**Background**

We are an offshore survey company that monitors methane seeps for clients and builds its own field equipment. Ship visits are rare, so we need an untethered seafloor lander that stands at a seep for a year and records on its own.

**Goals**

- Work at 1,100 m for a year, unattended.
- Measure methane, carbon dioxide, oxygen, salinity and currents for ten minutes each hour. Film with light for five minutes every four hours. Report by sound for five minutes a day. The instruments take a 25.2 V supply.
- Show live video through the ship's coaxial cable during the descent.
- Surface within an hour of an acoustic command. No single failure of electronics or battery may strand it.
- Be easy to find afloat, by day or night.
- Carry samplers and probes that a remotely operated vehicle can collect.
- Leave room for 50 kg of client equipment.

**Constraints**

- The seabed is soft mud that bears 2 kPa. Currents reach 0.5 m/s, and the vehicle may pull with 500 N.
- To travel in a standard container, it must stay within 2.0 × 2.0 m and 2.25 m high.
- Mass in air is at most 1.7 t at launch, client equipment included.
- The ship's release hook carries a shackle with a 25 mm pin. The ship moves, so lifts count at twice the weight.
- We build two a year. This is a premium product: a lost year of data costs more than good parts, but one-off tooling can't be repaid.
- Our trade is metal fabrication and machining. We can't buy moulds or dies, and a large welded frame doesn't fit on our machine tools.

The designer's answer:

## What a year on mud asks for

**Energy.** The sensors draw 16 W for ten minutes an hour, which is 23.4 kWh a year. Camera, lamp and recorder take 16 W for 2.9 kWh, and the modem 40 W for 1.2 kWh. That makes 27.5 kWh before standby and cold.

**Standing.** The current pushes with ½ × 1,030 × 0.5² × 1.2 × 3.4 m² = 525 N. The vehicle adds 500 N, at worst on a handle 1.77 m up.

**Lifting.** 1,410 kg with 50 kg of payload, at twice the weight, is 29 kN.

**Pressure.** I size our own housings for 1,250 m, or 12.6 MPa.

## Heavy below, light on top

The lander is a three-tier frame: batteries at the bottom, instruments in the middle, buoyancy on top. It stands on a steel plate that stays on the seabed.

| Choice | Taken | Weighed against it | Why that loses |
|---|---|---|---|
| Footing | one plate, 1,610 × 1,650 mm | three feet | 3.9 kN at 2 kPa needs three discs of 0.9 m and legs to carry them, while the ballast plate gives the area by itself |
| Buoyancy | syntactic foam, 0.48 g/cm³ | 430 mm glass spheres lifting 25 kg each | 365 kg of lift takes fifteen, in about three layers over 1 m high; the foam is 545 mm |
| Cells | primary lithium, 72 kg | rechargeable, about 200 Wh/kg | 138 kg for 27.5 kWh, and more foam to float it |
| Battery housings | two | one | eight packs need a 1,734 mm tube; the frame is 1,200 mm clear |
| Release | two, either one sufficient | one | one dead cell strands the lander |

The plate weighs 417 kg, its trim plate 55 kg and its rim 18 kg: 490 kg in air. With its staples and anode the ballast weighs about 430 kg in water. I estimate that everything else but the foam weighs 280 kg in water. The foam lifts 365 kg, so the lander rises with some 85 kg and is held down with about 345 kg.

## Letting go

Two bought acoustic releases hang side by side, and one bar hangs on both toes. A 6 mm wire lies over the bar and holds two hooks shut on the ballast's staples. When either toe opens, the bar falls about the other and the wire slides off.

- **Hooks.** With the ballast hanging in air they carry 4.9 kN together, 2.4 kN each on average. The staple pulls 82 mm off the pivot and the wire 94 mm off, so the wire carries roughly the same. The friction arm is 72 mm, so a slack hook opens up to a friction of 82/72 = 1.1.
- **Release cams.** The bar pulls about 4 kN, or 2 kN per release. At the cam that is 2 × 30/46 = 1.3 kN, and friction needs 1.3 kN × 0.15 × 20 mm = 3.9 N m. The geared motor gives 45 N m and turns 90° in 11 s. The load then swings the hook.
- **Guide pins.** Tapered acetal pins stand in the open posts with 1.5 mm clearance all round. They can't rust fast.

On deck, ball lock pins through the cheeks keep both hooks shut.

## Lifting by one beam

The 60 × 120 mm lift beam has 6 mm walls and spans 1,200 mm. At 29 kN it sees 8.7 kN m over 60,000 mm³: 145 MPa, against about 240 MPa yield. Four M16 bolts clamp the lift plate above it to the hanger plate below, so the beam isn't drilled at mid-span. Phenolic pads part stainless from aluminium.

The bail is Ø35 mm stainless bar. At Ø30 mm it would see an estimated 165 MPa, and stainless 316 yields at about 205 MPa: a factor of 1.2 where lifting gear wants about 1.5. At Ø35 mm it sees at most 165 × (30/35)² = 121 MPa, a factor of 1.7. Rubber washers hold it where it is put. A padeye above the lander's centre of mass takes the recovery strap.

## Keeping the sea out

The battery tube is Ø270 mm with a 232 mm seal bore. Its hoop stress there is 2 × 12.6 × 135²/(135² − 116²) = 96 MPa, of about 240 MPa yield. The rim of a cap's port sees more, at most 2 × 1.24 × 12.6 × (135/60)² = 158 MPa. The control housing's caps have fourteen ports between them, so I make it of titanium, which needs no coating. Its tube's hoop stress is 88 MPa. Every cap has two O-rings. The frame's tubes flood and drain, so none has to resist pressure.

| Pieces | Material | Process |
|---|---|---|
| Ballast plate, trim, rims | mild steel S235 | laser or saw, weld, paint |
| Posts, rails, beams, braces | aluminium 6061-T6 | saw, drill in jigs, weld, paint |
| Rope lugs, gussets, hook cheeks | aluminium 6061-T6 | laser, weld |
| Hooks, lifting gear, bands, yokes | stainless steel 316 | laser, bend, turn, weld |
| Battery tubes and caps | aluminium 6061-T6 | turn, hard anodise, paint |
| Control housing, camera and lamp pods | titanium grade 2 | turn, mill, drill |
| Decks, covers | HDPE | rout |
| Cradles | HDPE | mill |
| Runners, end stops | HDPE | saw, drill |
| Saddles, cleats | acetal | mill |
| Reel | polypropylene | laser, turn |

At two a year, every mechanical piece we make starts as stock sheet, plate, bar, tube or channel. Deck fixings are drilled in the welded frame from one template, because the frame doesn't fit on a machine. Their holes in the panels are oversize, since plastic shrinks on the way down.

Foam, releases, instruments, beacons, connectors, anodes and slings are bought.

## Instruments and wiring

The middle deck has Ø9 mm holes on a 50 mm grid, so client equipment bolts on wherever there is room. Camera and lamp pan and tilt ±45° by hand and are then locked, so they need no drive. Racks on the left outrigger hold four samplers, two probes and two temperature lances.

Eight packs of 25.2 V and 204 Ah give 41.1 kWh. Two battery cables climb through the 110 mm gap in the middle deck and join through diodes. Each sensor has its own cable, switch and fuse. The 25 mm umbilical runs from a splice over a reel to a breakaway socket beside the bail. Two cleats take any pull. Releases and beacons keep their own cells.

## Building and opening it

1. Weld and paint the frame, then clamp on the lift plate.
2. Fit the lower deck and cradles. Slide the batteries in from the right over plastic runners.
3. Fit the middle deck with its saddles already on it, then the control housing, sensors and pods.
4. Lower the foam, add the covers and tie rods, and pin the bail.
5. Mount modem, beacons, reel and racks.
6. Hang the releases, set the lander on its ballast and tension the wire. The shorting plug goes in last.

A battery comes out after its cable plug, right stop and upper cradles. Each release hangs on one hand-pulled pin and lifts out through a well in the foam.

## Check against the brief

The two changes for the mud aren't in the model yet: it still has the 1,610 × 1,650 mm plate and the vehicle's handles on top of the buoyancy.

- **1,100 m for a year:** sized for 1,250 m, with zinc on the frame for 5,800 Ah/0.13 A = 44,600 h, or 5 years; pressure test to come.
- **Energy at 25.2 V:** 41.1 kWh against 27.5. The rest leaves 1.5 W for standby, still to be worked out, and for the cold; capacity in the cold to be tested.
- **Up within an hour:** estimated at 25 minutes, or 40 with 50 kg of dense payload; to be tested.
- **No single electronic failure strands it:** met, with two independent releases.
- **Mud:** at rest 395 kg × 9.81/2.66 m² = 1.5 kPa on average with payload. Missed at a corner if the payload stands 0.5 m off the middle both ways: that adds 6 × 0.49 × 0.5 × (1/1.61 + 1/1.65)/2.66 = 0.7 kPa, which the wider plate must cure.
- **Current and vehicle:** missed on mud that bears 2 kPa; sinking and sliding to be tested. About a firm edge it doesn't tip, with about 1.5 kN m against 3.4 kN × 0.8 m = 2.7, as the weight lies near the plate's middle. But that edge then presses on the mud with 2 × 3.4/(3 × 1.65 × 0.36) = 3.8 kPa, so it may sink and lean. Before release the plate must spread, thinner but no heavier, towards the container's 2.0 × 2.0 m and the vehicle's handles must sit lower, since the full size alone still gives 2 × 3.4/(3 × 2.0 × 0.56) = 2.0 kPa. Together they must keep the edge within 2 kPa, with payload and for a push towards a corner too. Still to be worked out are the plate's thickness, which its threads need, the place of its middle, which also decides how far the lander hangs off plumb, and a lower place for the handles within the vehicle's reach. Sliding needs a friction of 0.30; the buried rim helps. But such mud shears at about a sixth of what it bears and holds 2/6 × 2.66 = 0.9 kN against 1.0, so this too needs the wider plate.
- **Size:** met, 1,708 × 1,680 × 2,020 mm over floats and anodes, of 2,000 × 2,000 × 2,250.
- **Mass:** met, 1.46 t with payload, of 1.7.
- **Shackle:** the pin passes, with about 84 mm clear under the bail's peak. The jaw is to be checked: on a common shackle with a 25 mm pin it opens only about 36 mm, close for a Ø35 mm bar.
- **Lifts at twice the weight:** a factor of 1.7 in the bail and the beam's middle. The frame's welds, beside which 6061-T6 yields at only about 115 MPa, and the ballast hooks are still to be calculated; proof load to come.
- **50 kg payload:** met where it straddles a bearer, which sees 981 N × 300 mm/7,150 mm³ = 41 MPa of about 240. Midway between bearers the panel would see about 12 MPa at twice the weight and sag, so heavy items don't belong there. The model's payload spot does lie there, and must move over a bearer or get its own.
- **Samplers and probes:** carried, and each lifts straight up out of its rack or holster; the vehicle's grip on them is to be tested.
- **Live video, and finding it afloat:** fitted (satellite beacon, radio beacon and flasher); to be tested. With payload only some 35 kg of lift holds the beacons up, so their height above water must be worked out first.
- **No moulds or dies:** met.
- **Cost:** not costed.

Weak spots that stay open: both ballast hooks must open, and they share one bar and one wire, so a mechanical jam can still strand the lander. Either each hook gets a second way to let go, or the buyer must agree to the risk, which I have yet to ask. The outriggers make it hang about 5° off plumb in water, even with the trim plate; the new plate's place must reduce that.

design.py (build123d, millimetres) builds the pieces and their assembly, and ends with product, the parts list, where each made piece names the folder of its shop programs. Its other words: bodies: what moves as one, the first standing still; joins: how the copies of a body hold; joints: a tree, each at 0 in the pose drawn; stops: copies that meet at the end of a range; cables: drawn only; order: each copy with the way it comes from, and how far; show: about six seconds of the product at work; slings: cloth or cord fast to two bodies; yearly: how many are made in a year; spec: the ratings, loads, sizes and flows of such a product; drives: what moves each axis; tools: tool points with their payload. Part 1 of 5:

FILE: design.py
"""Long-term deep-sea observation lander: a three-tier frame that stands on a releasable ballast plate."""

import math
from collections import namedtuple

from build123d import *


UP = (Align.CENTER, Align.CENTER, Align.MIN)
DOWN = (Align.CENTER, Align.CENTER, Align.MAX)
X, Y, Z = Vector(1, 0, 0), Vector(0, 1, 0), Vector(0, 0, 1)
BOTH = (-1, 1)

# ---------------------------------------------------------------- threads and holes
PITCH = {3: 0.5, 4: 0.7, 5: 0.8, 6: 1, 8: 1.25, 12: 1.75, 16: 2, 20: 2.5}
TAP_DRILL = {3: 2.5, 4: 3.3, 5: 4.2, 6: 5, 8: 6.8, 12: 10.2, 16: 14, 20: 17.5}
CLEAR = {3: 3.4, 4: 4.5, 5: 5.5, 6: 6.6, 8: 9, 12: 13.5, 16: 17.5}
PORT_D, PORT_PITCH, PORT_DRILL, PORT_THREAD = 11.11, 1.27, 9.9, 16  # 7/16-20 UNF port of a wet-mate bulkhead connector
EDGE_BREAK = 0.5  # chamfer on the open cut edges of pieces that are too long for the tumbler
CENTRE_HOLE = 3  # depth of the lathe's centre in slender pieces
Drilled = namedtuple("Drilled", "at along d depth tap pitch tap_depth ream flat sink", defaults=(0, 0, 0, 0, False, 0))


def tapped(at, along, m, thread, depth):
    return Drilled(at, along, TAP_DRILL[m], depth, m, PITCH[m], thread)


def tapped_through(at, along, m, thickness):
    return tapped(at, along, m, thickness + 3 * PITCH[m], thickness + 5 * PITCH[m])


def circle_of(count, radius, start=0):
    return [(radius * math.cos(a), radius * math.sin(a)) for a in (math.radians(start + 360 * k / count) for k in range(count))]


def sin(degrees):
    return math.sin(math.radians(degrees))


def cos(degrees):
    return math.cos(math.radians(degrees))


def tan(degrees):
    return math.tan(math.radians(degrees))


# ---------------------------------------------------------------- frame
TUBE, TUBE_WALL = 60, 4  # square tube
FRAME_SECTION = {"type": "box", "w": TUBE, "h": TUBE, "wall": TUBE_WALL, "r": 0}  # extruded, with square corners
HALF = 660  # middle of the frame to its outer faces
INNER, POST_AT = HALF - TUBE, HALF - TUBE / 2
SPAN = 2 * INNER
FRAME_FOOT, HEIGHT = 60, 1500
BASE, MID, SEAT, TOP = FRAME_FOOT + TUBE, 570, 1000, FRAME_FOOT + HEIGHT  # tops of the four rings of rails
LEVELS = (BASE, MID, SEAT, TOP)
CORNERS = ((-1, -1), (1, -1), (1, 1), (-1, 1))  # front left, front right, rear right, rear left
FRONT, RIGHT, REAR, LEFT = range(4)
LEFT_OUT, FRONT_OUT = 250, 320  # reach of the two outriggers
LEFT_SLOPE, FRONT_SLOPE, BRACE_INSET = 60, 45, 5
FLOOD_D, FLOOD_END = 9, 100  # every tube floods and drains
# a standing or sloping tube that is welded at both ends has holes that break through its end faces: it drains at its foot and vents at its head, and the seam stops beside them
DRAIN_D, RACK_DRAIN_D, DRAIN_IN, BEAM_DRAIN_END = 12, 8, 0.375, 40  # DRAIN_IN: from the end face to the hole's middle, in diameters
CLIP_AT, CLIP_HOLE, CLIP_DROP = 350, 6.5, 22  # the underside of each rail takes two cable hangers
Sleeve = namedtuple("Sleeve", "d wall")  # welded through a frame tube where a nut would crush it, and dressed flush
SMALL_SLEEVE, LARGE_SLEEVE = Sleeve(12, 1.5), Sleeve(24, 3)
ANODE_Z = (300, 760)  # the posts' flooding holes, which take the anodes at the rear
ANODE_T, BAR_ANODE_W, BAR_ANODE_END = 22, 56, 40  # 9 kg of zinc on the frame: 5,800 Ah, five years at 0.13 A
ANODE_SPAN = ANODE_Z[1] - ANODE_Z[0]
LIFT_BEAM_H, LIFT_BEAM_WALL = 120, 6
BEARER_H, BEARER_WALL = 45, 8
GUSSET_L, GUSSET_H, GUSSET_NOSE, GUSSET_T, GUSSET_INSET = 125, 80, 25, 8, 8
TAB_L, TAB_W, TAB_T, TAB_HOLE = 70, 50, 10, 50
STOP_TAB_L, STOP_TAB_T, STOP_TAB_HOLE = 50, 15, 25  # carries the lower deck and an end stop of a battery housing
MOUNT_W, MOUNT_T, MOUNT_EDGE = 50, 12, 20
LUG_HOLE, LUG_OUT, LUG_W, LUG_T = 26, 45, 50, 8
GUARD_D, GUARD_WALL, GUARD_R, GUARD_OUT, GUARD_Z, GUARD_STUB = 30, 3, 90, 205, 1492, 45

# ---------------------------------------------------------------- ballast
PLATE_T, RIM_T = 20, 10  # a plate with a rim under it
GUIDE_FLANGE_D, GUIDE_FLANGE_T = 60, 5  # the posts stand on these flanges, which keep the aluminium off the steel
PLATE_TOP = FRAME_FOOT - GUIDE_FLANGE_T
PLATE_X, PLATE_Y = (-925, 685), (-990, 660)
PLATE_BOLT, PLATE_CORNER = (-830, -875), 1
GUIDE_D, GUIDE_TIP, GUIDE_H, GUIDE_LAND, GUIDE_BORE, GUIDE_FLOOR = 49, 32, 65, 35, 25, 24  # 1.5 mm clear all round in a post, and set to the welded frame by the play of their screws
STAPLE_D, STAPLE_HALF, STAPLE_R, STAPLE_SUNK = 20, 42, 30, 16  # stainless, so that no rust grows under the hooks
STAPLE_SLOT_L, STAPLE_SLOT_W = 23, 21  # take legs that stand 3 mm off their pitch; the staple is welded against their outboard walls, its crown on a gauge block
VENT_D, VENT_X, VENT_Y = 30, 400, 200  # air leaves the hollow under the plate at launch
# the frame's anodes don't reach ballast and release gear, so a third bar lies on bare seats between the staples: 2,900 Ah, three years at 0.1 A
BALLAST_ANODE_SCREWS = [(0, s * ANODE_SPAN / 2) for s in BOTH]
TRIM_L, TRIM_W, TRIM_AT = 1000, 350, (155, 455)  # under the plate, against the outriggers' weight: the lander hangs 5 degrees off plumb in water

# ---------------------------------------------------------------- release gear, all
HOOK_X, HOOK_Z, HOOK_T, HOOK_BOSS, HOOK_SWING = 520, 260, 15, 28, 90
STAPLE_IN, STAPLE_DOWN = 50, 90  # the staple lies inboard of the pivot, so its pull opens the hook
TOE_SLOPE, TOE_L, TOE_H = 24, 36, 26  # the staple pulls 82 mm off the pivot, and the toe lets go up to a friction of 1.1
LEVER_KNEE, LEVER_REACH, LEVER_W, LEVER_HOLE, WIRE_D = 120, 170, 36, 12.5, 6  # 2.4 kN in the wire with the ballast hanging in air
RIGGING_L, RIGGING_JAW, RIGGING_CHEEK, RIGGING_THROAT, RIGGING_SWING = 300, 17, 6, 32, 55
# the open hook's lever comes to rest on the staple
LEVER_RISE = HOOK_SWING + math.degrees(math.asin((STAPLE_D + LEVER_W) / 2 / math.hypot(STAPLE_IN, STAPLE_DOWN)) - math.atan2(STAPLE_DOWN, STAPLE_IN))
LEVER_H = LEVER_KNEE * sin(LEVER_RISE)
PIN_D, PIN_PLAY, PIN_HOLE, PIN_HEAD_D, PIN_EDGE, TOMMY_D = 20, 0.05, 20.5, 32, 0.5, 8
PIN_M, PIN_THREAD, PIN_RELIEF_D, PIN_RELIEF_W, PIN_WASHER_T = 12, 22, 9.4, 3.15, 3  # the washer seats on the shoulder and covers the relief
BUSH_SEAT, BUSH_D, BUSH_BORE, BUSH_L, BAIL_BUSH_L, BUSH_FLANGE_D, BUSH_FLANGE_T = 25, 25.1, 20.3, 7, 9.6, 38, 2  # the flange is trapped by the cheek beside it
CHEEK_T, SIDE_PLAY, END_PLAY = 10, 1.5, 2  # room for rolled plate, paint and welding; the pin is longer than its fork, so that no nut pinches the hook
CHEEK_IN = HOOK_T / 2 + BUSH_FLANGE_T + SIDE_PLAY
HOOK_FORK = 2 * (CHEEK_IN + CHEEK_T)
HOOK_GRIP, HOOK_PIN_HEAD = HOOK_FORK + END_PLAY, 20
# on deck a pin through both cheeks locks each hook; as the lander goes over the side it is moved to its parking hole
LOCK_DOWN, PARK_AT, LOCK_HOLE = 65, (25, 50), 12.5
HOOK_SLOT_W, HOOK_SLOT_ARC = 15, 6  # the pin passes a slot in the hook: it goes in though the staple stands 6 mm outboard or low
BallLock = namedtuple("BallLock", "d grip tip ball over shoulder handle_w handle_h")
LOCK_PIN, RELEASE_PIN = BallLock(12, 45, 11, 4.6, 14.5, 17, 19, 18), BallLock(16, 50, 14.5, 6, 19, 22, 23, 20)
RELEASE_Y, TOE_Z, RELEASE_TOE_D, RELEASE_TOE_OUT, RELEASE_PIVOT = 100, 830, 16, 8, (30, 0, 32)  # the load swings the hook up to a friction of 1.2
RELEASE_TAIL, RELEASE_KEEPER, CAM_R, CAM_T, CAM_LUG, CAM_TURN = 50, 10, 20, 6, 9, 90
RELEASE_D, RELEASE_FOOT, RELEASE_SHOULDER, RELEASE_EYE_Z, RELEASE_FORK, RELEASE_GAP = 100, 90, 530, 1390, 16, 17.5
# foam and plates shade the releases from the ship, so each listens and answers by a transducer of its own on the right cover
RELEASE_PORT_Z, TRANSDUCER_X, TRANSDUCER_Y, TRANSDUCER_D, TRANSDUCER_H, TRANSDUCER_PORT = 500, 300, 400, 50, 110, 25
BAR_D, BAR_WAIST, BAR_WAIST_L, BAR_L, BAR_EYE, BAR_SINK, BAR_TANG_T, BAR_TANG_L = 45, 41, 60, 250, 25, 31, 12, 50
BAR_Z = TOE_Z - (BAR_EYE - RELEASE_TOE_D) / 2
HANGER_W, HANGER_L, HANGER_T, HANGER_LUG_W, HANGER_LUG_T, HANGER_HOLE = 130, 260, 15, 56, 15, 20
PAD_W, PAD_T = 120, 3  # insulates the lift beam from the stainless plates above and below it
HANGER_Z = TOP - LIFT_BEAM_H - PAD_T - HANGER_T
HANGER_EYE_Z = RELEASE_EYE_Z + (HANGER_HOLE - RELEASE_PIN.d) / 2

# ---------------------------------------------------------------- lifting gear
LIFT_L, LIFT_W, LIFT_T = 310, 160, 20
LIFT_TOP = TOP + PAD_T + LIFT_T
LIFT_BOLTS = [(sx * 42, sy * 48) for sx, sy in CORNERS]
BAIL_Z, BAIL_HALF, BAIL_D, BAIL_EAVE, BAIL_GABLE, BAIL_R, BAIL_SWING = 1650, 112, 35, 1854, 50, 53, 90  # at most 121 MPa at its peak in a lift at 2 g
BAIL_BAR_D, BAIL_BAR_Z, BAIL_EYE_R, BAIL_EYE_NECK, BAIL_EYE_T = 20, 1820, 26, 36, 20
BAIL_LUG_W, FRICTION_D, FRICTION_T, FRICTION_SQUEEZE = 60, 34, 5, 0.7  # a rubber washer on each side of each eye: 14 N m against the 10 of its weight
BAIL_FORK = BAIL_EYE_T / 2 + BUSH_FLANGE_T + FRICTION_T - FRICTION_SQUEEZE
BAIL_LUG_IN, BAIL_LUG_OUT = BAIL_HALF - BAIL_FORK - CHEEK_T, BAIL_HALF + BAIL_FORK
BAIL_GRIP, BAIL_PIN_HEAD, TOMMY_L, TOMMY_END = BAIL_LUG_OUT + CHEEK_T - BAIL_LUG_IN + END_PLAY / 2, 95, 80, 10
STOP_D, STOP_Y = 20, 60
EYE_HALF, EYE_D, EYE_EAVE, EYE_GABLE, EYE_R, EYE_BAR_D, EYE_BAR_Z = 52, 14, 1730, 40, 21, 12, 1714
SHACKLE_D, SHACKLE_JAW, SHACKLE_L, SHACKLE_Z, SHACKLE_YAW = 20, 40, 100, 1788, 160
# the recovery strap lifts by a padeye over the lander's centre of mass, its edges rounded for the sling: 95 MPa at 29 kN led 30 degrees out of its plane
RECOVERY_T, RECOVERY_HOLE, RECOVERY_R, RECOVERY_H, RECOVERY_SLOPE, RECOVERY_EDGE, RECOVERY_Y = 30, 52, 58, 42, 75, 12, -45
TONGUE_W, TONGUE_L = 70, 130  # the lift plate runs on under the padeye

# ---------------------------------------------------------------- decks, buoyancy and cover
DECK_T, DECK_GAP, DECK_PLAY, GRID, GRID_D, CABLE_HOLE = 12, 55, 3, 50, 9, 30
FIXING_HOLE = {8: 14, 12: 18}  # under wide washers: the panels move 2 mm each way on the frame between a sunny deck and the seabed
DECK_HALF = INNER - DECK_PLAY
GRID_END = INNER - TAB_HOLE
MID_BEARER_Y, MID_SCREW_X = (-500, -150, 150, 500), 300
RACK_Y = (260, -90)
LEFT_TAB_Y, FRONT_TAB_X = (-500, *RACK_Y, 520), (-480, -160, 160, 480)
LEFT_TAB_X = (-HALF - LEFT_OUT + TUBE + TAB_HOLE, -HALF - TAB_HOLE)
FRONT_TAB_Y = (-HALF - FRONT_OUT + TUBE + TAB_HOLE, -HALF - TAB_HOLE)
FOAM_IN, FOAM_OUT, FOAM_BEVEL, COVER_T = 33, 595, 45, 15
FOAM_H = TOP - COVER_T - SEAT
WELL_X, WELL_Y, WELL_R = 175, 200, 30  # the releases hang in this well and lift out of it beside the lift plate
SEAT_BEAM_Y, TIE_X, TIE_L, TIE_TOP, TIE_HOLE = 350, (100, 500), 690, TOP + 32, 22  # both seat beams pass under both buoyancy modules, and four rods hold each module
TIE_WASHER_D, TIE_WASHER_T = 50, 3
TIE_PAD_T, TIE_PAD_SQUEEZE = 10, 2  # a rubber spring on each rod: 2.7 kN on deck, and 1.4 kN when the depth has made the foam 1 mm shorter
HANDLE_D, HANDLE_R, HANDLE_H, HANDLE_FOOT_L, HANDLE_FOOT_W, HANDLE_FOOT_T, FOOT_T = 16, 80, 193, 200, 80, 8, 6
HANDLE_SCREWS = [(sx * HANDLE_R, sy * 28) for sx, sy in CORNERS]  # through the cover into a tapped plate, which lies in a pocket of the foam
POCKET_PLAY, POCKET_H = 6, 15
HANDLES = ((-478, 235, 0), (-400, -250, 90))  # x, y and heading
PROFILER_AT, PROFILER_SCREWS = (-195, 440), circle_of(4, 88, 45)
SOCKET_AT, SOCKET_Z, LOGGER_AT, SMALL_FOOT_SCREWS = (-195, -70), 1665, (380, 0), ((0, -42), (0, 42))

# ---------------------------------------------------------------- pressure housings
# rated 1,250 m for work at 1,100 m: the rim of a battery cap's port, the worst place, is then at 0.55 of yield
# a cap's screws reach the tube before its first O-ring does and draw it home; three fully threaded bolts in its jacking holes push it off
Housing = namedtuple("Housing", "d stock_bore bore length flange spigot play ring cord groove_d groove_w grooves screw screw_l screws jacks", defaults=((),))
BATTERY_BOLT_R, CONTROL_BOLT_R = 125.5, 83
BATTERY = Housing(270, 230, 232, 950, 25, 35, 0.2, 221.62, 5.33, 223.4, 7, (6, 19), 8, 50, circle_of(6, BATTERY_BOLT_R), circle_of(3, BATTERY_BOLT_R, 30))  # O-ring AS568-372
CONTROL = Housing(180, 150, 152, 580, 20, 26, 0.1, 145.64, 3.53, 146.4, 4.7, (5, 14), 6, 40, circle_of(6, CONTROL_BOLT_R), circle_of(3, CONTROL_BOLT_R, 30))  # O-ring AS568-256
POD = Housing(80, 56, 56, 140, 12, 20, 0.08, 51, 2.5, 52, 3.3, (3.5, 11), 4, 20, circle_of(4, 34, 45))
LEAD_IN, LEAD_ANGLE, EDGE = 3, 20, 1
BATTERY_Y, BATTERY_Z, BATTERY_X = 275, 280, -425  # x of the tube's connector end
# the cradles insulate each battery housing, so each cap has an anode, and a strap from it to one of the screws in the tube
CAP_ANODE, BONDED_SCREW, BOND_D, BOND_W, BOND_T = (-80, 0), 3, 50, 16, 2
CAP_EYE = (0, 70)  # pulls and slings the housing
CRADLE_X, CRADLE_PITCH, CRADLE_L, CRADLE_T, CRADLE_GAP, CRADLE_EAR, CRADLE_BACK, CRADLE_BOLT_L = 250, 350, 400, 60, 20, 80, 25, 140
BARREL_D, BARREL_HOLE, BARREL_L, BARREL_IN, BARREL_BOLT_HOLE = 20, 20.5, 58, 25, 48  # steel threads for the cradles' screws
# a housing slides in from the right on a runner and lies between two end stops, which are screwed to the frame
RUNNER_W, RUNNER_X, RUNNER_SCREWS, END_STOP_GAP, END_STOP_TOP = 100, 290, ((350, -25), (500, 25)), 2, 205
END_STOP_SCREWS = [(INNER - STOP_TAB_HOLE, s * GRID // 2) for s in BOTH]
PACK_RODS, PACK_ROD_L, PACK_ROD_IN, PACK_START, PACK_L, PACKS = circle_of(3, 95, 30), 885, 15, 100, 188, 4
CELL_D, PACK_DISC_D, DISC_T, PACK_BORE = 33.5, 228, 8, 30
PACK_SEAT_D, PACK_SEAT_H = 213, 6  # a recess in each face of a disc takes a pack's twelve outer cells with 0.6 mm all round
FUSE_BOARD, FUSE_BOARD_Y, MAIN_BOARD, BOARD_T, BOARD_EDGE, BOARD_HOLE, STANDOFF_L = (90, 60), 50, (120, 90), 1.6, 5, 3.2, 10
CONTROL_Y, CONTROL_PORTS = -425, circle_of(6, 52, 30)
CHASSIS_L, CHASSIS_W, CHASSIS_T, CHASSIS_R, CHASSIS_NECK, CHASSIS_NECK_L, CHASSIS_DROP, CHASSIS_TOP = 470, 110, 3, 4, 56, 32, 32, -4
CHASSIS_SCREWS, CHASSIS_DISC_D, CHASSIS_WINDOW = ((-14, -26), (14, -26)), 149, 22
# the right lid's tails end in one plug on the chassis disc; their coil lets the lid stand 250 mm off the tube while a hand works that plug
LID_SOCKET_AT, LID_M, LID_PITCH, LID_STUD, LID_NOSE, LID_BOOT, LID_COIL_R, LID_COIL_PITCH = (0, 24), 20, 1.5, 14, (4, 13), 22, 66, 18
LEAK_W, LEAK_H, LEAK_T, LEAK_UP = 12, 8, 4, 5.5  # a probe at the bottom of each large housing, on the face of a cap
BOARD_X = (100, 235, 370)  # power board, controller and video recorder along the chassis
POWER, CONTROLLER, RECORDER = range(3)
VOLTS = 25.2
PLUG_ROW, PLUG_END, PLUG_H, RECORDER_H = 38, 53, 6, 18
PACK_PLUGS, FUSE_PLUG_Y = (-28, -14, 14, 28), -22  # on the fuse board; its output lies between them
FUSE_LEAK_PLUG, CONTROL_LEAK_PLUG = (36, 8), (CONTROLLER, -38, PLUG_ROW)
# what each bulkhead connector of the control housing serves: its number, and the board and place of its plug
PORT_PLUGS = {"battery 1": (8, POWER, -36, PLUG_ROW), "battery 2": (3, POWER, -18, PLUG_ROW), "switch": (13, POWER, -27, -PLUG_ROW), "lamp": (12, POWER, 36, PLUG_ROW),
              "profiler": (5, CONTROLLER, -40, -PLUG_ROW), "methane": (6, CONTROLLER, -24, -PLUG_ROW), "carbon dioxide": (7, CONTROLLER, -8, -PLUG_ROW),
              "oxygen": (9, CONTROLLER, 8, -PLUG_ROW), "CTD": (10, CONTROLLER, 24, -PLUG_ROW), "modem": (14, CONTROLLER, 40, -PLUG_ROW),
              "umbilical": (4, RECORDER, -20, -PLUG_ROW), "camera": (11, RECORDER, 20, PLUG_ROW)}
LINKS = {"control": ((POWER, PLUG_END, 12), (CONTROLLER, -PLUG_END, 12)), "video": ((POWER, PLUG_END, -18), (RECORDER, -40, -18)), "console": ((CONTROLLER, PLUG_END, 12), (RECORDER, -40, 12))}
POD_BORE_L, APERTURE, WINDOW_D, WINDOW_PLAY, WINDOW_T, WINDOW_GLAND_D, WINDOW_GLAND_L, WINDOW_RING = 110, 40, 60, 0.1, 15, 64, 5.5, 59
WINDOW_LEAD_IN, WINDOW_EDGE, SEAT_EDGE = 2, 0.5, 0.3
BEZEL_D, BEZEL_NOSE_PLAY = 84, 0.4  # its nose fills the lead-in and keeps the O-ring in the gland
BELT_D, BELT_Z, BELT_FLAT, BEZEL_BORE, BEZEL_T, BEZEL_SCREWS = 104, (-14, 40), 48, 48, 5, circle_of(4, 36)
MODULE_SCREWS, MODULE_STANDOFF, MODULE_PLATE_T = circle_of(2, 20), 30, 2
POD_DESICCANT_AT = (0, 15)  # on the cap, beside the leads: it takes up 0.7 g of water, against 3 mg in the pod's air
POD_X, POD_Y, POD_SWING, LOCK_R, LOCK_SLOT = 500, (-100, 250), 45, 26, 6.3  # camera and lamp look out to the right
COLLAR_D, COLLAR_HOLE, COLLAR_L, COLLAR_FLANGE_D, COLLAR_FLANGE_T = 10, 10.3, 3.4, 16, 1.6
YOKE_T, YOKE_LAND, YOKE_W, YOKE_H, YOKE_PLAY, PEDESTAL_D, PEDESTAL_T = 3, 6, 84, 135, 0.05, 126, 15  # 15 N springs a cheek 0.3 mm, which takes up the welding
POD_Z = MID + PEDESTAL_T + YOKE_H

# ---------------------------------------------------------------- instrument clamps
Clamp = namedtuple("Clamp", "d pitch centre width fixing")  # instrument, the band's screws, base to axis, along the axis, screws into a mount (0: it stands on the deck)
LARGE, SMALL = Clamp(CONTROL.d, 250, 115, 50, 0), Clamp(100, 150, 88, 40, 0)
MEDIUM, BEACON_CLAMP = Clamp(140, 200, 88, 40, 100), SMALL._replace(fixing=70)
SADDLE_H, SADDLE_EDGE, SADDLE_FLOOR, COUNTERBORE, BAND_T, BAND_R, BAND_GAP = 65, 18, 8, 20, 3, 4, 2
BAND_TOP = SADDLE_H + BAND_GAP + BAND_T
TWIN_D, TWIN_PITCH, TWIN_CENTRE, TWIN_GAP, TWIN_W = 25, BEACON_CLAMP.fixing, 32, 2, 30
CLEAT_L, CLEAT_H, CLEAT_SQUEEZE = 100, 29, 0.6  # two halves shut face to face: they grip the umbilical's jacket and can't crush its core
CONTROL_Z, SENSOR_Z = MID + LARGE.centre, MID + SMALL.centre
CONTROL_SADDLE_X, GAS_SADDLE_X, CTD_SADDLE_X = (-150, 200), (-400, -250), (-150, 100)
GAS_Y, GAS_X, GAS_L, CTD_Y, CTD_X, CTD_L = (-175, 275), -480, 300, 475, 200, 420
MOUNT_FACE = HALF + MOUNT_T
MODEM_Y, MODEM_FOOT, MODEM_TOP, MODEM_CLAMP_Z, MODEM_PORT_Z = -MOUNT_FACE - MEDIUM.centre, 1010, 1798, (1270, 1535), 1750
BEACON_X, BEACON_FOOT, BEACON_L, BEACON_CLAMP_Z = 550, 1215, 390, (1250, 1535)
BEACON_EAR_OUT, BEACON_EAR_T, BEACON_EAR_HOLE, BEACON_EARS = 100, 16, 9, ((-18, 32), (360, 46))  # foot and height of the ears on its end flanges
MAST_X, MAST_Z, HOSE_CLAMP_Z = -455, 1490, 1530
CAGE_FLANGE_D, CAGE_FLANGE_BORE, CAGE_FLANGE_T, CAGE_SCREWS = 186, 106, 20, circle_of(4, 62)
CAGE_ROD, CAGE_R, CAGE_LEG, CAGE_RING_ROD, CAGE_RING_Z, CAGE_YAW = 12, 72, 124, 10, 110, 50
HEAD_D, HEAD_H = 104, 140
OXYGEN_AT, CUP_D, CUP_H, CUP_FLOOR, CUP_BORE, CUP_SCREW, OXYGEN_PORT_Z = (-10, -840), 120, 50, 20, 100.4, 30, 215
DEPTH_LOGGER_D, DEPTH_LOGGER_Z, DEPTH_LOGGER_L = 50, 690, 190
BOOT_L, PLUG_L = 45, 70

# ---------------------------------------------------------------- reel, probe racks, straps and floats
REEL_Y, REEL_Z, REEL_D, REEL_T, DRUM_D, DRUM_W, REEL_SCREW, HOSE_D = 310, 755, 310, 5, 228, 52, 20, 25
REEL_HUB, REEL_RIM, REEL_SPOKE, REEL_SPOKES = 42, 120, 22, 6
COIL_R = (DRUM_D + HOSE_D) / 2 + 0.5
CLEAT_BORE = HOSE_D - CLEAT_SQUEEZE
# the umbilical ends in a moulded splice, whose neck lies in a second cleat; a thin coaxial whip goes on to the control housing
SPLICE_Y, SPLICE_Z, SPLICE_D, SPLICE_BODY, SPLICE_TAIL, WHIP_D = -100, 875, 38, 105, 75, 10
RACK_X, RACK_POST, RACK_WALL, RACK_T, RACK_TOP, RACK_LOW = -893, 30, 2, 5, 545, 470
RACK_FOOT_L, RACK_FOOT_W, RACK_FOOT_T, SHELF_L, SHELF_W, RACK_EDGE = 245, 50, 10, 160, 80, 20
RACK_FLOOR = BASE + RACK_FOOT_T
VIAL_X, VIAL_D, VIAL_L, PROBE_X, PROBE_D, RACK_PLAY = (36, 71), 25, 200, 110, 30, 1  # from the rack's post
CONE_D, CONE_TIP, CONE_H, CONE_FOOT, CONE_BORE, CONE_BORE_L, CONE_THREAD = 66, 26, 280, 30, 12, 60, 20
STRAP_T, STRAP_W, STRAP_X, TIE_Z, TIE_W, TIE_T = 22, 56, -646, (685, 1095, 1375), 8, 1.5
ROLL_TIE_Z, ROLL_NECK_W, ROLL_NECK_OUT = 507, 64, 8
RISER_X, RISER_D, RISER_TIE_Z = 515, 10, 798  # the modem's cable rises beside the front right post and is tied to it
MODEM_LOOP_X, MODEM_LOOP_R = 160, 75  # it enters the modem in a round service loop
CLIP_SPOTS = ((FRONT, -1), (FRONT, 1), (LEFT, 1))  # the hangers under the seat rails: face, and end of its rail
ROPE_D, LOOP_W, LOOP_H, LOOP_DROP, LOOP_YAW, FLOAT_D, FLOAT_H, FLOAT_EDGE, FLOAT_BORE, CORD_D = 10, 70, 115, 34, -50, 46, 46, 8, 7, 6
# corner, side of the post (along x), y of the lug, its height, and where its float stands
GRAB_LINES = ((0, 1, -645, 1275, (-590, -690, 1445)), (0, -1, -620, 1270, None), (0, -1, -620, 850, (-715, -665, 880)), (0, 1, -645, 315, (-535, -690, 365)),
              (3, -1, 640, 1270, (-722, 640, 1370)), (3, -1, 640, 880, (-735, 640, 955)), (1, 1, -645, 860, (760, -670, 1000)))
MARKER_AT = (650, -950, 320)
KNOT_Z = FLOAT_H / 2 + 1
FLOAT_SPOTS = [line[4] for line in GRAB_LINES if line[4]] + [MARKER_AT]  # as they stand in water


# ================================================================ ways of building that many pieces share
def drill(holes):
    """Cuts drilled, tapped, reamed and countersunk holes into the part that is being built."""
    for hole in holes:
        with Locations(Plane(hole.at, z_dir=hole.along)):
            Cylinder((hole.ream or hole.d) / 2, hole.depth, align=UP, mode=Mode.SUBTRACT)
            if hole.tap:
                Cylinder(hole.tap / 2, hole.tap_depth, align=UP, mode=Mode.SUBTRACT)
            if hole.sink:
                Cone(hole.sink / 2, hole.d / 2, (hole.sink - hole.d) / 2, align=UP, mode=Mode.SUBTRACT)


def turned(profile, holes=()):
    """A piece revolved about z from its (radius, z) profile."""
    with BuildPart() as piece:
        with BuildSketch(Plane.XZ):
            Polygon(*profile, align=None)
        revolve(axis=Axis.Z)
        drill(holes)
    return piece.part


def stepped(*steps):
    """The profile of a solid round body from (diameter, z from, z to) steps."""
    return [(0, steps[0][1]), *[(d / 2, z) for d, *ends in steps for z in ends], (0, steps[-1][2])]


def box_tube(length, holes=(), width=TUBE, height=TUBE, wall=TUBE_WALL):
    """A sawn length of rectangular tube, centred, along x."""
    with BuildPart() as tube:
        with BuildSketch(Plane.YZ):
            Rectangle(width, height)
            Rectangle(width - 2 * wall, height - 2 * wall, mode=Mode.SUBTRACT)
        extrude(amount=length / 2, both=True)
        drill(holes)
    return tube.part


def cross_holes(places, d=FLOOD_D):
    """Holes down through both walls of a frame tube."""
    return [Drilled((x, 0, TUBE / 2), (0, 0, -1), d, TUBE + 6) for x in places]


def drain_holes(spots, d=DRAIN_D, width=TUBE):
    """Holes through both side walls of a tube, at each (x, z)."""
    return [Drilled((x, -width / 2, z), (0, 1, 0), d, width + 6) for x, z in spots]


def end_drains(length, d=DRAIN_D, width=TUBE):
    return drain_holes([(s * (length / 2 - DRAIN_IN * d), 0) for s in BOTH], d, width)


def round_bar(d, length):
    with BuildPart() as bar:
        Cylinder(d / 2, length, align=UP)
    return bar.part


def bent_rod(d, route, bore=0):
    """A rod or tube that starts at the origin along +z and bends toward +x; a route holds straight lengths and (angle, radius) bends."""
    with BuildPart() as rod:
        with BuildLine() as path:
            spot, heading = Vector(0, 0, 0), 90
            for step in route:
                if isinstance(step, tuple):
                    angle, radius = step
                    centre = spot + Vector(sin(heading), 0, -cos(heading)) * radius
                    middle, end = (centre + Vector(-sin(heading - a), 0, cos(heading - a)) * radius for a in (angle / 2, angle))
                    ThreePointArc(spot, middle, end)
                    heading -= angle
                else:
                    end = spot + Vector(cos(heading), 0, sin(heading)) * step
                    Line(spot, end)
                spot = end
        with BuildSketch():
            Circle(d / 2)
            if bore:
                Circle(bore / 2, mode=Mode.SUBTRACT)
        sweep(path=path.wire())
    return rod.part


def gable_route(half, eave, angle, radius):
    """Two upright legs under a peak."""
    shoulder, peak = radius * tan(angle / 2), radius * tan(90 - angle)
    leg, slope = eave - shoulder, half / sin(angle) - shoulder - peak
    return [leg, (angle, radius), slope, (180 - 2 * angle, radius), slope, (angle, radius), leg]


def flat_bar(length, width, thickness, holes=(), drilled=(), middle=0, corner=0):
    """A rectangular blank on z = 0 with cut (x, y, diameter) holes and drilled ones; middle is the x of its centre."""
    with BuildPart() as blank:
        with BuildSketch():
            with Locations((middle, 0)):
                RectangleRounded(length, width, corner) if corner else Rectangle(length, width)
            for x, y, d in holes:
                with Locations((x, y)):
                    Circle(d / 2, mode=Mode.SUBTRACT)
        extrude(amount=thickness)
        drill(drilled)
    return blank.part


def flat_disc(d, thickness, holes=(), drilled=()):
    with BuildPart() as disc:
        with BuildSketch():
            Circle(d / 2)
            for x, y, hole in holes:
                with Locations((x, y)):
                    Circle(hole / 2, mode=Mode.SUBTRACT)
        extrude(amount=thickness)
        drill(drilled)
    return disc.part


def eye_plate(reach, width, thickness, hole, drilled=()):
    """A lug with its hole at the origin, a round end, and a straight foot at x = -reach."""
    with BuildPart() as lug:
        with BuildSketch():
            Circle(width / 2)
            Rectangle(reach, width, align=(Align.MAX, Align.CENTER))
            Circle(hole / 2, mode=Mode.SUBTRACT)
        extrude(amount=thickness)
        drill(drilled)
    return lug.part


# ================================================================ ballast
STAPLE_X = HOOK_X - STAPLE_IN
PLATE_TAPS = [tapped_through((sx * POST_AT, sy * POST_AT, PLATE_T), (0, 0, -1), 12, PLATE_T) for sx, sy in CORNERS] + [tapped_through((*PLATE_BOLT, PLATE_T), (0, 0, -1), 20, PLATE_T)]
PLATE_TAPS += [tapped_through((x, y, PLATE_T), (0, 0, -1), 8, PLATE_T) for x, y in BALLAST_ANODE_SCREWS]
PLATE_SINKS = [Drilled((*hole.at[:2], 0), (0, 0, 1), hole.d, PLATE_T / 2, sink=hole.tap + 2 * EDGE_BREAK) for hole in PLATE_TAPS]  # take the burr off where the taps come out
RIM_H, LONG_RIM_L, SHORT_RIM_L = PLATE_TOP - PLATE_T, PLATE_Y[1] - PLATE_Y[0], PLATE_X[1] - PLATE_X[0] - 2 * RIM_T
STAPLE_LEG = HOOK_Z - STAPLE_DOWN - STAPLE_R - PLATE_TOP + STAPLE_SUNK
STAPLE_ROUTE = [STAPLE_LEG, (90, STAPLE_R), 2 * (STAPLE_HALF - STAPLE_R), (90, STAPLE_R), STAPLE_LEG]
GUIDE_PROFILE = [(GUIDE_FLANGE_D / 2, 0), (GUIDE_FLANGE_D / 2, GUIDE_FLANGE_T), (GUIDE_D / 2, GUIDE_FLANGE_T), (GUIDE_D / 2, GUIDE_LAND), (GUIDE_TIP / 2, GUIDE_H)]


def make_ballast_plate():
    with BuildPart() as plate:
        with BuildSketch():
            with Locations((PLATE_X[0], PLATE_Y[0])):
                RectangleRounded(PLATE_X[1] - PLATE_X[0], LONG_RIM_L, PLATE_CORNER, align=(Align.MIN, Align.MIN))
            with GridLocations(2 * STAPLE_X + STAPLE_D - STAPLE_SLOT_W, 2 * STAPLE_HALF, 2, 2):
                SlotOverall(STAPLE_SLOT_L, STAPLE_SLOT_W, rotation=90, mode=Mode.SUBTRACT)
            with GridLocations(2 * VENT_X, 2 * VENT_Y, 2, 2):
                Circle(VENT_D / 2, mode=Mode.SUBTRACT)
        extrude(amount=PLATE_T)
        below, above = plate.faces().filter_by(Plane.XY).sort_by(Axis.Z)
        chamfer([*above.edges(), *below.inner_wires().edges()], EDGE_BREAK)  # the rim is welded along the lower edge
        drill(PLATE_TAPS + PLATE_SINKS)
    return plate.part


def make_long_rim():
    return flat_bar(LONG_RIM_L, RIM_T, RIM_H)


def make_short_rim():
    return flat_bar(SHORT_RIM_L, RIM_T, RIM_H)


def make_trim_plate():
    return flat_bar(TRIM_L, TRIM_W, PLATE_T)


def make_staple():
    return bent_rod(STAPLE_D, STAPLE_ROUTE)


def make_guide_pin():
    """Stands in a post's open foot; plastic, so that no rust holds the lander down."""
    return turned([(CLEAR[12] / 2, 0), *GUIDE_PROFILE, (GUIDE_BORE / 2, GUIDE_H), (GUIDE_BORE / 2, GUIDE_FLOOR), (CLEAR[12] / 2, GUIDE_FLOOR)])


# ================================================================ frame
POST_HOLES = cross_holes([z - FRAME_FOOT - HEIGHT / 2 for z in ANODE_Z], SMALL_SLEEVE.d)
FLOOD_HOLES = cross_holes([s * (INNER - 2 * FLOOD_END) for s in BOTH])
RAIL_HOLES = FLOOD_HOLES + [Drilled((s * CLIP_AT, 0, -TUBE / 2), (0, 0, 1), CLIP_HOLE, TUBE_WALL + 6) for s in BOTH]
SEAT_BEAM_HOLES = FLOOD_HOLES + cross_holes([s * x for s in BOTH for x in TIE_X], LARGE_SLEEVE.d)
LIFT_BEAM_HOLES = [Drilled((sx * (INNER - BEAM_DRAIN_END), 0, sz * LIFT_BEAM_H / 2), (0, 0, -sz), DRAIN_D, LIFT_BEAM_WALL + 6) for sx, sz in CORNERS]
SHORT_HOLES = cross_holes([0])
UPRIGHT_L, REEL_POST_L = TOP - TUBE - SEAT, SEAT - TUBE - MID
UPRIGHT_HOLES = end_drains(UPRIGHT_L)
REEL_POST_HOLES = cross_holes([s * REEL_SCREW for s in BOTH], SMALL_SLEEVE.d) + end_drains(REEL_POST_L)
LOWER_BEARER_HOLES = [Drilled((s * BATTERY_Y + t * CRADLE_PITCH / 2, 0, 0), (0, 0, 1), CLEAR[12], BEARER_WALL + 6) for s, t in CORNERS]
MID_BEARER_HOLES = [tapped_through((s * MID_SCREW_X, 0, 0), (0, 0, 1), 8, BEARER_WALL) for s in BOTH]
TAB_HOLES = [tapped_through((TAB_HOLE, 0, TAB_T), (0, 0, -1), 8, TAB_T)]
STOP_TAB_HOLES = [tapped_through((STOP_TAB_HOLE, y, STOP_TAB_T), (0, 0, -1), 12, STOP_TAB_T) for _, y in END_STOP_SCREWS]
GUARD_JOG = GUARD_OUT - GUARD_STUB - GUARD_R * tan(22.5)
GUARD_FRONT = 2 * POST_AT - GUARD_JOG - GUARD_R * tan(22.5) - GUARD_R
GUARD_ROUTE = [GUARD_OUT - GUARD_R, (90, GUARD_R), GUARD_FRONT, (45, GUARD_R), GUARD_JOG / sin(45) - 2 * GUARD_R * tan(22.5), (45, GUARD_R), GUARD_STUB]
GUARD_FLOOD_D, GUARD_FLOOD_AT = 6, (FLOOD_END, GUARD_FRONT - FLOOD_END)  # along the long straight
CHEEK_FOOT = FRAME_FOOT + 10 - HOOK_Z
CHEEK_OUTLINE = [(20, CHEEK_FOOT), (INNER - HOOK_X, CHEEK_FOOT), (INNER - HOOK_X, BASE - HOOK_Z), (POST_AT - HOOK_X + 15, BASE - HOOK_Z), (45, 55), (32, 70), (12, 70), (-22, 20), (-22, -80), (20, -120)]
CHEEK_BOSS = 36


def brace_run(reach, slope):
    """From the post to the foot of a brace's centre line."""
    return reach - BRACE_INSET - TUBE / 2 / sin(slope)


def brace_holes(reach, slope):
    """The drain lies in the middle of the level foot, and the vent high in the upright head."""
    half, inset, high = brace_run(reach, slope) / cos(slope) / 2, DRAIN_IN * DRAIN_D, TUBE / 2 - DRAIN_D
    return drain_holes([(inset / sin(slope) - half, 0), (half + high * tan(slope) - inset / cos(slope), high)])


def brace(reach, slope):
    """A mitred tube: its -x end stands on the outrigger and its +x end lies against the post."""
    length = brace_run(reach, slope) / cos(slope)
    with BuildPart() as piece:
        add(box_tube(length + 4 * TUBE, brace_holes(reach, slope)))
        split(bisect_by=Plane((-length / 2, 0, 0), z_dir=(sin(slope), 0, cos(slope))), keep=Keep.TOP)
        split(bisect_by=Plane((length / 2, 0, 0), z_dir=(-cos(slope), 0, sin(slope))), keep=Keep.TOP)
    return piece.part


def bearer(holes):
    """A channel along x with its back on z = 0."""
    with BuildPart() as channel:
        with BuildSketch(Plane.YZ):
            Rectangle(TUBE, BEARER_H, align=(Align.CENTER, Align.MIN))
            with Locations((0, BEARER_WALL)):
                Rectangle(TUBE - 2 * BEARER_WALL, BEARER_H, align=(Align.CENTER, Align.MIN), mode=Mode.SUBTRACT)
        extrude(amount=INNER, both=True)
        drill(holes)
    return channel.part


def mount_holes(clamp):
    return [tapped_through((s * clamp.fixing / 2, 0, MOUNT_T), (0, 0, -1), 8, MOUNT_T) for s in BOTH]


def sleeve(size):
    return flat_disc(size.d, TUBE, [(0, 0, size.d - 2 * size.wall)])


def make_small_sleeve():
    return sleeve(SMALL_SLEEVE)


def make_large_sleeve():
    return sleeve(LARGE_SLEEVE)


def make_post():
    return box_tube(HEIGHT, POST_HOLES)


def make_rail():
    return box_tube(SPAN, RAIL_HOLES)


def make_seat_beam():
    return box_tube(SPAN, SEAT_BEAM_HOLES)


def make_lift_beam():
    return box_tube(SPAN, LIFT_BEAM_HOLES, height=LIFT_BEAM_H, wall=LIFT_BEAM_WALL)


def make_outrigger_rail():
    with BuildPart() as tube:
        add(box_tube(2 * HALF))
        chamfer(tube.faces().filter_by(Axis.X).edges(), EDGE_BREAK)
    return tube.part


def make_left_arm():
    return box_tube(LEFT_OUT - TUBE, SHORT_HOLES)


def make_front_arm():
    return box_tube(FRONT_OUT - TUBE, SHORT_HOLES)


def make_left_brace():
    return brace(LEFT_OUT, LEFT_SLOPE)


def make_front_brace():
    return brace(FRONT_OUT, FRONT_SLOPE)


def make_upright():
    return box_tube(UPRIGHT_L, UPRIGHT_HOLES)


def make_reel_post():
    return box_tube(REEL_POST_L, REEL_POST_HOLES)


def make_lower_bearer():
    return bearer(LOWER_BEARER_HOLES)


def make_middle_bearer():
    return bearer(MID_BEARER_HOLES)


def make_gusset():
    with BuildPart() as gusset:
        with BuildSketch():
            Polygon((0, 0), (GUSSET_L, 0), (GUSSET_L, GUSSET_NOSE), (2 * GUSSET_NOSE, GUSSET_H), (0, GUSSET_H), align=None)
        extrude(amount=GUSSET_T)
    return gusset.part


def make_deck_tab():
    return flat_bar(TAB_L, TAB_W, TAB_T, drilled=TAB_HOLES, middle=TAB_L / 2)


def make_stop_tab():
    return flat_bar(STOP_TAB_L, RUNNER_W, STOP_TAB_T, drilled=STOP_TAB_HOLES, middle=STOP_TAB_L / 2)


def make_wide_mount():
    return flat_bar(MEDIUM.pitch + 2 * MOUNT_EDGE, MOUNT_W, MOUNT_T, drilled=mount_holes(MEDIUM), corner=6)


def make_narrow_mount():
    return flat_bar(SMALL.pitch + 2 * MOUNT_EDGE, MOUNT_W, MOUNT_T, drilled=mount_holes(BEACON_CLAMP), corner=6)


def make_rope_lug():
    return eye_plate(LUG_OUT, LUG_W, LUG_T, LUG_HOLE)


def make_hook_cheek():
    """Its origin is the hook's pivot; its notch sits on the side rail."""
    with BuildPart() as cheek:
        with BuildSketch():
            Polygon(*CHEEK_OUTLINE, align=None)
            Circle(CHEEK_BOSS)
            Circle(PIN_HOLE / 2, mode=Mode.SUBTRACT)
            with Locations((0, -LOCK_DOWN), PARK_AT):
                Circle(LOCK_HOLE / 2, mode=Mode.SUBTRACT)
        extrude(amount=CHEEK_T)
    return cheek.part


def make_guard_rail():
    with BuildPart() as guard:
        add(bent_rod(GUARD_D, GUARD_ROUTE, GUARD_D - 2 * GUARD_WALL))
        drill([Drilled((GUARD_R + at, -GUARD_D, GUARD_OUT), (0, 1, 0), GUARD_FLOOD_D, 2 * GUARD_D) for at in GUARD_FLOOD_AT])
    return guard.part


# ================================================================ release gear and lifting gear
def bush_seat(thickness):
    return [Drilled((0, 0, thickness), (0, 0, -1), BUSH_SEAT - 0.5, thickness + 12, ream=BUSH_SEAT)]


HOOK_HOLES = bush_seat(HOOK_T) + [Drilled((-LEVER_REACH, LEVER_H, HOOK_T), (0, 0, -1), LEVER_HOLE, HOOK_T + 6)]
BAIL_EYE_HOLES = bush_seat(BAIL_EYE_T)
BAR_HOLES = [Drilled((sx * BAR_TANG_T / 2, 0, sz * RELEASE_Y), (-sx, 0, 0), BAR_EYE, BAR_TANG_T + 10, sink=BAR_SINK) for sx, sz in CORNERS]  # countersunk on both sides, so that a toe can tilt out
BAR_PROFILE = [(0, -BAR_L / 2), (BAR_D / 2 - 3, -BAR_L / 2), (BAR_D / 2, 3 - BAR_L / 2), (BAR_D / 2, -BAR_WAIST_L / 2), (BAR_WAIST / 2, -WIRE_D), (BAR_WAIST / 2, WIRE_D),
               (BAR_D / 2, BAR_WAIST_L / 2), (BAR_D / 2, BAR_L / 2 - 3), (BAR_D / 2 - 3, BAR_L / 2), (CENTRE_HOLE * tan(30), BAR_L / 2), (0, BAR_L / 2 - CENTRE_HOLE)]
BAIL_ROUTE = gable_route(BAIL_HALF, BAIL_EAVE - BAIL_Z - BAIL_EYE_NECK, BAIL_GABLE, BAIL_R)
EYE_ROUTE = gable_route(EYE_HALF, EYE_EAVE - LIFT_TOP, EYE_GABLE, EYE_R)
RECOVERY_FOOT = ((RECOVERY_R + RECOVERY_H * cos(RECOVERY_SLOPE)) / sin(RECOVERY_SLOPE), -RECOVERY_H)
RECOVERY_SHOULDER = (RECOVERY_R * sin(RECOVERY_SLOPE), RECOVERY_R * cos(RECOVERY_SLOPE))
BAIL_BAR_L, EYE_BAR_L, STOP_L = 2 * BAIL_HALF - BAIL_D, 2 * EYE_HALF - EYE_D, BAIL_Z - BAIL_D / 2 - LIFT_TOP


def make_ballast_hook():
    """x points outboard and y up; the wire holds the cranked lever up, and the staple lies on the sloping toe."""
    throat, back, knee = STAPLE_D / 2 - STAPLE_IN, HOOK_BOSS - 4, -LEVER_KNEE * cos(LEVER_RISE)
    seat = -STAPLE_DOWN - STAPLE_D / 2 * tan(45 - TOE_SLOPE / 2)
    tip, heel = seat - TOE_L * tan(TOE_SLOPE), seat - TOE_H - 6
    with BuildPart() as hook:
        with BuildSketch() as outline:
            Polygon((-back, 0), (throat, STAPLE_D - STAPLE_DOWN), (throat, seat), (throat - TOE_L, tip), (throat - TOE_L, tip - TOE_H / 2), (throat, heel), (0, heel + 10), (back, STAPLE_D - STAPLE_DOWN), (back, 0), align=None)
            fillet(outline.vertices().filter_by(lambda corner: corner.Y < 0), 5)
            Circle(HOOK_BOSS)
            with PolarLocations(LEVER_KNEE / 2, 1, 180 - LEVER_RISE):
                SlotCenterToCenter(LEVER_KNEE, LEVER_W)
            with Locations(((knee - LEVER_REACH) / 2, LEVER_H)):
                SlotCenterToCenter(LEVER_REACH + knee, LEVER_W)
            with BuildLine(mode=Mode.PRIVATE) as arc:
                CenterArc((0, 0), LOCK_DOWN, -90 - HOOK_SLOT_ARC / 2, HOOK_SLOT_ARC)
            SlotArc(arc.wire(), HOOK_SLOT_W, mode=Mode.SUBTRACT)
        extrude(amount=HOOK_T)
        drill(HOOK_HOLES)
    return hook.part


def pin_profile(grip, head):
    """A shouldered pin: the head lies below z = 0, the nut draws a washer on to the shoulder."""
    shank, tip = (PIN_D - PIN_PLAY) / 2, grip + PIN_THREAD
    return [(0, -head), (PIN_HEAD_D / 2 - EDGE, -head), (PIN_HEAD_D / 2, EDGE - head), (PIN_HEAD_D / 2, 0), (shank, 0), (shank, grip - PIN_EDGE), (shank - PIN_EDGE, grip), (PIN_RELIEF_D / 2, grip),
            (PIN_RELIEF_D / 2, grip + PIN_RELIEF_W), (PIN_M / 2, grip + PIN_RELIEF_W), (PIN_M / 2, tip - EDGE), (PIN_M / 2 - EDGE, tip), (CENTRE_HOLE * tan(30), tip), (0, tip - CENTRE_HOLE)]

def tommy_hole(head):
    return Drilled((PIN_HEAD_D / 2, 0, TOMMY_END - head), (-1, 0, 0), TOMMY_D, PIN_HEAD_D + 8)


HOOK_PIN_HOLES = [tommy_hole(HOOK_PIN_HEAD)]
BAIL_PIN_HOLES = [tommy_hole(BAIL_PIN_HEAD)._replace(d=TOMMY_D - 0.2, ream=TOMMY_D)]


def make_hook_pin():
    return turned(pin_profile(HOOK_GRIP, HOOK_PIN_HEAD), HOOK_PIN_HOLES)


def make_bail_pin():
    return turned(pin_profile(BAIL_GRIP, BAIL_PIN_HEAD), BAIL_PIN_HOLES)


def bush_profile(length):
    return [(BUSH_BORE / 2, -BUSH_FLANGE_T), (BUSH_FLANGE_D / 2, -BUSH_FLANGE_T), (BUSH_FLANGE_D / 2, 0), (BUSH_D / 2, 0), (BUSH_D / 2, length - EDGE), (BUSH_D / 2 - 0.5, length), (BUSH_BORE / 2, length)]


def make_pivot_bush():
    return turned(bush_profile(BUSH_L))


def make_bail_bush():
    return turned(bush_profile(BAIL_BUSH_L))


def make_connecting_bar():
    """Hangs on both releases; the wire lies in its waist and slides off whichever end falls."""
    with BuildPart() as bar:
        add(turned(BAR_PROFILE))
        with Locations(*[(sx * (BAR_TANG_T + BAR_D) / 2, 0, sz * BAR_L / 2) for sx, sz in CORNERS]):
            Box(BAR_D, 2 * BAR_D, 2 * BAR_TANG_L, mode=Mode.SUBTRACT)
        drill(BAR_HOLES)
    return bar.part


def make_hanger_plate():
    return flat_bar(HANGER_W, HANGER_L, HANGER_T, [(x, y, CLEAR[16]) for x, y in LIFT_BOLTS], corner=15)


def make_hanger_lug():
    return eye_plate(HANGER_Z - HANGER_EYE_Z, HANGER_LUG_W, HANGER_LUG_T, HANGER_HOLE)


def make_isolating_pad():
    return flat_bar(PAD_W, LIFT_W, PAD_T, [(x, y, CLEAR[16]) for x, y in LIFT_BOLTS], corner=10)


def make_lift_plate():
    with BuildPart() as plate:
        with BuildSketch() as outline:
            Rectangle(LIFT_L, LIFT_W)
            Rectangle(TONGUE_W, TONGUE_L, align=(Align.CENTER, Align.MAX))
            fillet(outline.vertices(), 20)
            with Locations(*LIFT_BOLTS):
                Circle(CLEAR[16] / 2, mode=Mode.SUBTRACT)
        extrude(amount=LIFT_T)
        chamfer(plate.edges().filter_by(Plane.XY), EDGE_BREAK)
    return plate.part


def make_bail_lug():
    return eye_plate(BAIL_Z - LIFT_TOP, BAIL_LUG_W, CHEEK_T, PIN_HOLE)


def make_bail_stop():
    return round_bar(STOP_D, STOP_L)


def recovery_outline():
    """Two flanks that rise from a straight foot to a round crown; the hole lies at the origin."""
    (foot, low), (shoulder, high) = RECOVERY_FOOT, RECOVERY_SHOULDER
    with BuildSketch() as outline:
        with BuildLine():
            Polyline((-shoulder, high), (-foot, low), (foot, low), (shoulder, high))
            ThreePointArc((shoulder, high), (0, RECOVERY_R), (-shoulder, high))
        make_face()
        Circle(RECOVERY_HOLE / 2, mode=Mode.SUBTRACT)
    return outline.sketch


def make_recovery_eye():
    """Welded to the lift plate all round its foot, with a leg of 8 mm."""
    with BuildPart() as eye:
        extrude(recovery_outline(), amount=RECOVERY_T)
        fillet([edge for edge in eye.edges().filter_by(Plane.XY) if edge.center().Y > EDGE - RECOVERY_H], RECOVERY_EDGE)
    return eye.part


def make_lowering_eye():
    """Takes a break-away tie on the coaxial lead. The lander hangs by its bail on the release hook of the ship's cable, which lets go on the seabed and goes back up with that cable."""
    return bent_rod(EYE_D, EYE_ROUTE)


def make_eye_bar():
    return round_bar(EYE_BAR_D, EYE_BAR_L)


def make_bail():
    return bent_rod(BAIL_D, BAIL_ROUTE)


def make_bail_bar():
    return round_bar(BAIL_BAR_D, BAIL_BAR_L)


def make_bail_eye():
    with BuildPart() as eye:
        with BuildSketch():
            Circle(BAIL_EYE_R)
            Rectangle(BAIL_EYE_NECK, BAIL_D + 12, align=(Align.MAX, Align.CENTER))
        extrude(amount=BAIL_EYE_T)
        drill(BAIL_EYE_HOLES)
    return eye.part


def make_friction_washer():
    return flat_disc(FRICTION_D, FRICTION_T, [(0, 0, PIN_HOLE)])


# ================================================================ decks and cover
def deck_grid():
    return [(x, y) for y in range(2 * GRID, GRID_END + 1, GRID) for x in range(-GRID_END, GRID_END + 1, GRID)]


def deck_holes():
    """The grid of mounting holes; screws into the frame and a cable take larger ones."""
    sizes = dict.fromkeys(deck_grid(), GRID_D)
    for s in BOTH:
        sizes[s * GRID_END, GRID_END] = CABLE_HOLE
        sizes |= {(s * MID_SCREW_X, y): FIXING_HOLE[8] for y in MID_BEARER_Y if y > 0}
        sizes |= {(s * x, BATTERY_Y + y): FIXING_HOLE[12] for x, y in END_STOP_SCREWS + [(CRADLE_X, t * CRADLE_PITCH // 2) for t in BOTH]}
    return [(x, y, d) for (x, y), d in sizes.items()]


LEFT_PANEL_X, FRONT_PANEL_Y = -HALF - (LEFT_OUT - TUBE) / 2, -HALF - (FRONT_OUT - TUBE) / 2
LEFT_PANEL_HOLES = [(y, LEFT_PANEL_X - x, FIXING_HOLE[8]) for x in LEFT_TAB_X for y in LEFT_TAB_Y]
FRONT_PANEL_HOLES = [(x, y - FRONT_PANEL_Y, FIXING_HOLE[8]) for x in FRONT_TAB_X for y in FRONT_TAB_Y] + [(OXYGEN_AT[0] + s * CUP_SCREW, OXYGEN_AT[1] - FRONT_PANEL_Y, CLEAR[8]) for s in BOTH]
HANDLE_HOLES = [(x + u * cos(a) - v * sin(a), y + u * sin(a) + v * cos(a), CLEAR[8]) for x, y, a in HANDLES for u, v in HANDLE_SCREWS]
HANDLE_PLATE_HOLES = [tapped_through((x, y, HANDLE_FOOT_T), (0, 0, -1), 8, HANDLE_FOOT_T) for x, y in HANDLE_SCREWS]
TRANSDUCERS = [(TRANSDUCER_X, s * TRANSDUCER_Y) for s in BOTH]
COVER_TAPS = {-1: [(PROFILER_AT[0] + x, PROFILER_AT[1] + y) for x, y in PROFILER_SCREWS] + [(SOCKET_AT[0] + x, SOCKET_AT[1] + y) for x, y in SMALL_FOOT_SCREWS],
              1: [(u + x, v + y) for u, v in (LOGGER_AT, *TRANSDUCERS) for x, y in SMALL_FOOT_SCREWS]}
HANDLE_ROUTE = [HANDLE_H - HANDLE_R, (180, HANDLE_R), HANDLE_H - HANDLE_R]


def make_deck_panel():
    with BuildPart() as panel:
        with BuildSketch():
            with Locations((0, DECK_GAP)):
                Rectangle(2 * DECK_HALF, DECK_HALF - DECK_GAP, align=(Align.CENTER, Align.MIN))
            for d in (GRID_D, *FIXING_HOLE.values(), CABLE_HOLE):
                with Locations(*[(x, y) for x, y, size in deck_holes() if size == d]):
                    Circle(d / 2, mode=Mode.SUBTRACT)
        extrude(amount=DECK_T)
    return panel.part


def make_left_panel():
    return flat_bar(2 * DECK_HALF, LEFT_OUT - TUBE - 2 * DECK_PLAY, DECK_T, LEFT_PANEL_HOLES)


def make_front_panel():
    return flat_bar(2 * DECK_HALF, FRONT_OUT - TUBE - 2 * DECK_PLAY, DECK_T, FRONT_PANEL_HOLES)


def tie_spots(side):
    return [(side * x, s * SEAT_BEAM_Y) for x in TIE_X for s in BOTH]


def buoyancy_plan(side):
    """The outline of a buoyancy module and of the cover on it."""
    with BuildSketch() as plan:
        with Locations((side * (FOAM_IN + FOAM_OUT) / 2, 0)):
            Rectangle(FOAM_OUT - FOAM_IN, 2 * FOAM_OUT)
        chamfer(plan.vertices().filter_by(lambda corner: abs(corner.X) > WELL_X), FOAM_BEVEL)
        RectangleRounded(2 * WELL_X, 2 * WELL_Y, WELL_R, mode=Mode.SUBTRACT)
        with Locations(*tie_spots(side)):
            Circle(TIE_HOLE / 2, mode=Mode.SUBTRACT)
    return plan.sketch


def cover_holes(side):
    return [tapped_through((x, y, COVER_T), (0, 0, -1), 6, COVER_T) for x, y in COVER_TAPS[side]]


def cover(side, through=()):
    with BuildPart() as piece:
        extrude(buoyancy_plan(side), amount=COVER_T)
        drill(cover_holes(side) + [Drilled((x, y, 0), (0, 0, 1), d, COVER_T) for x, y, d in through])
    return piece.part


def make_left_cover():
    return cover(-1, HANDLE_HOLES)


def make_right_cover():
    return cover(1)
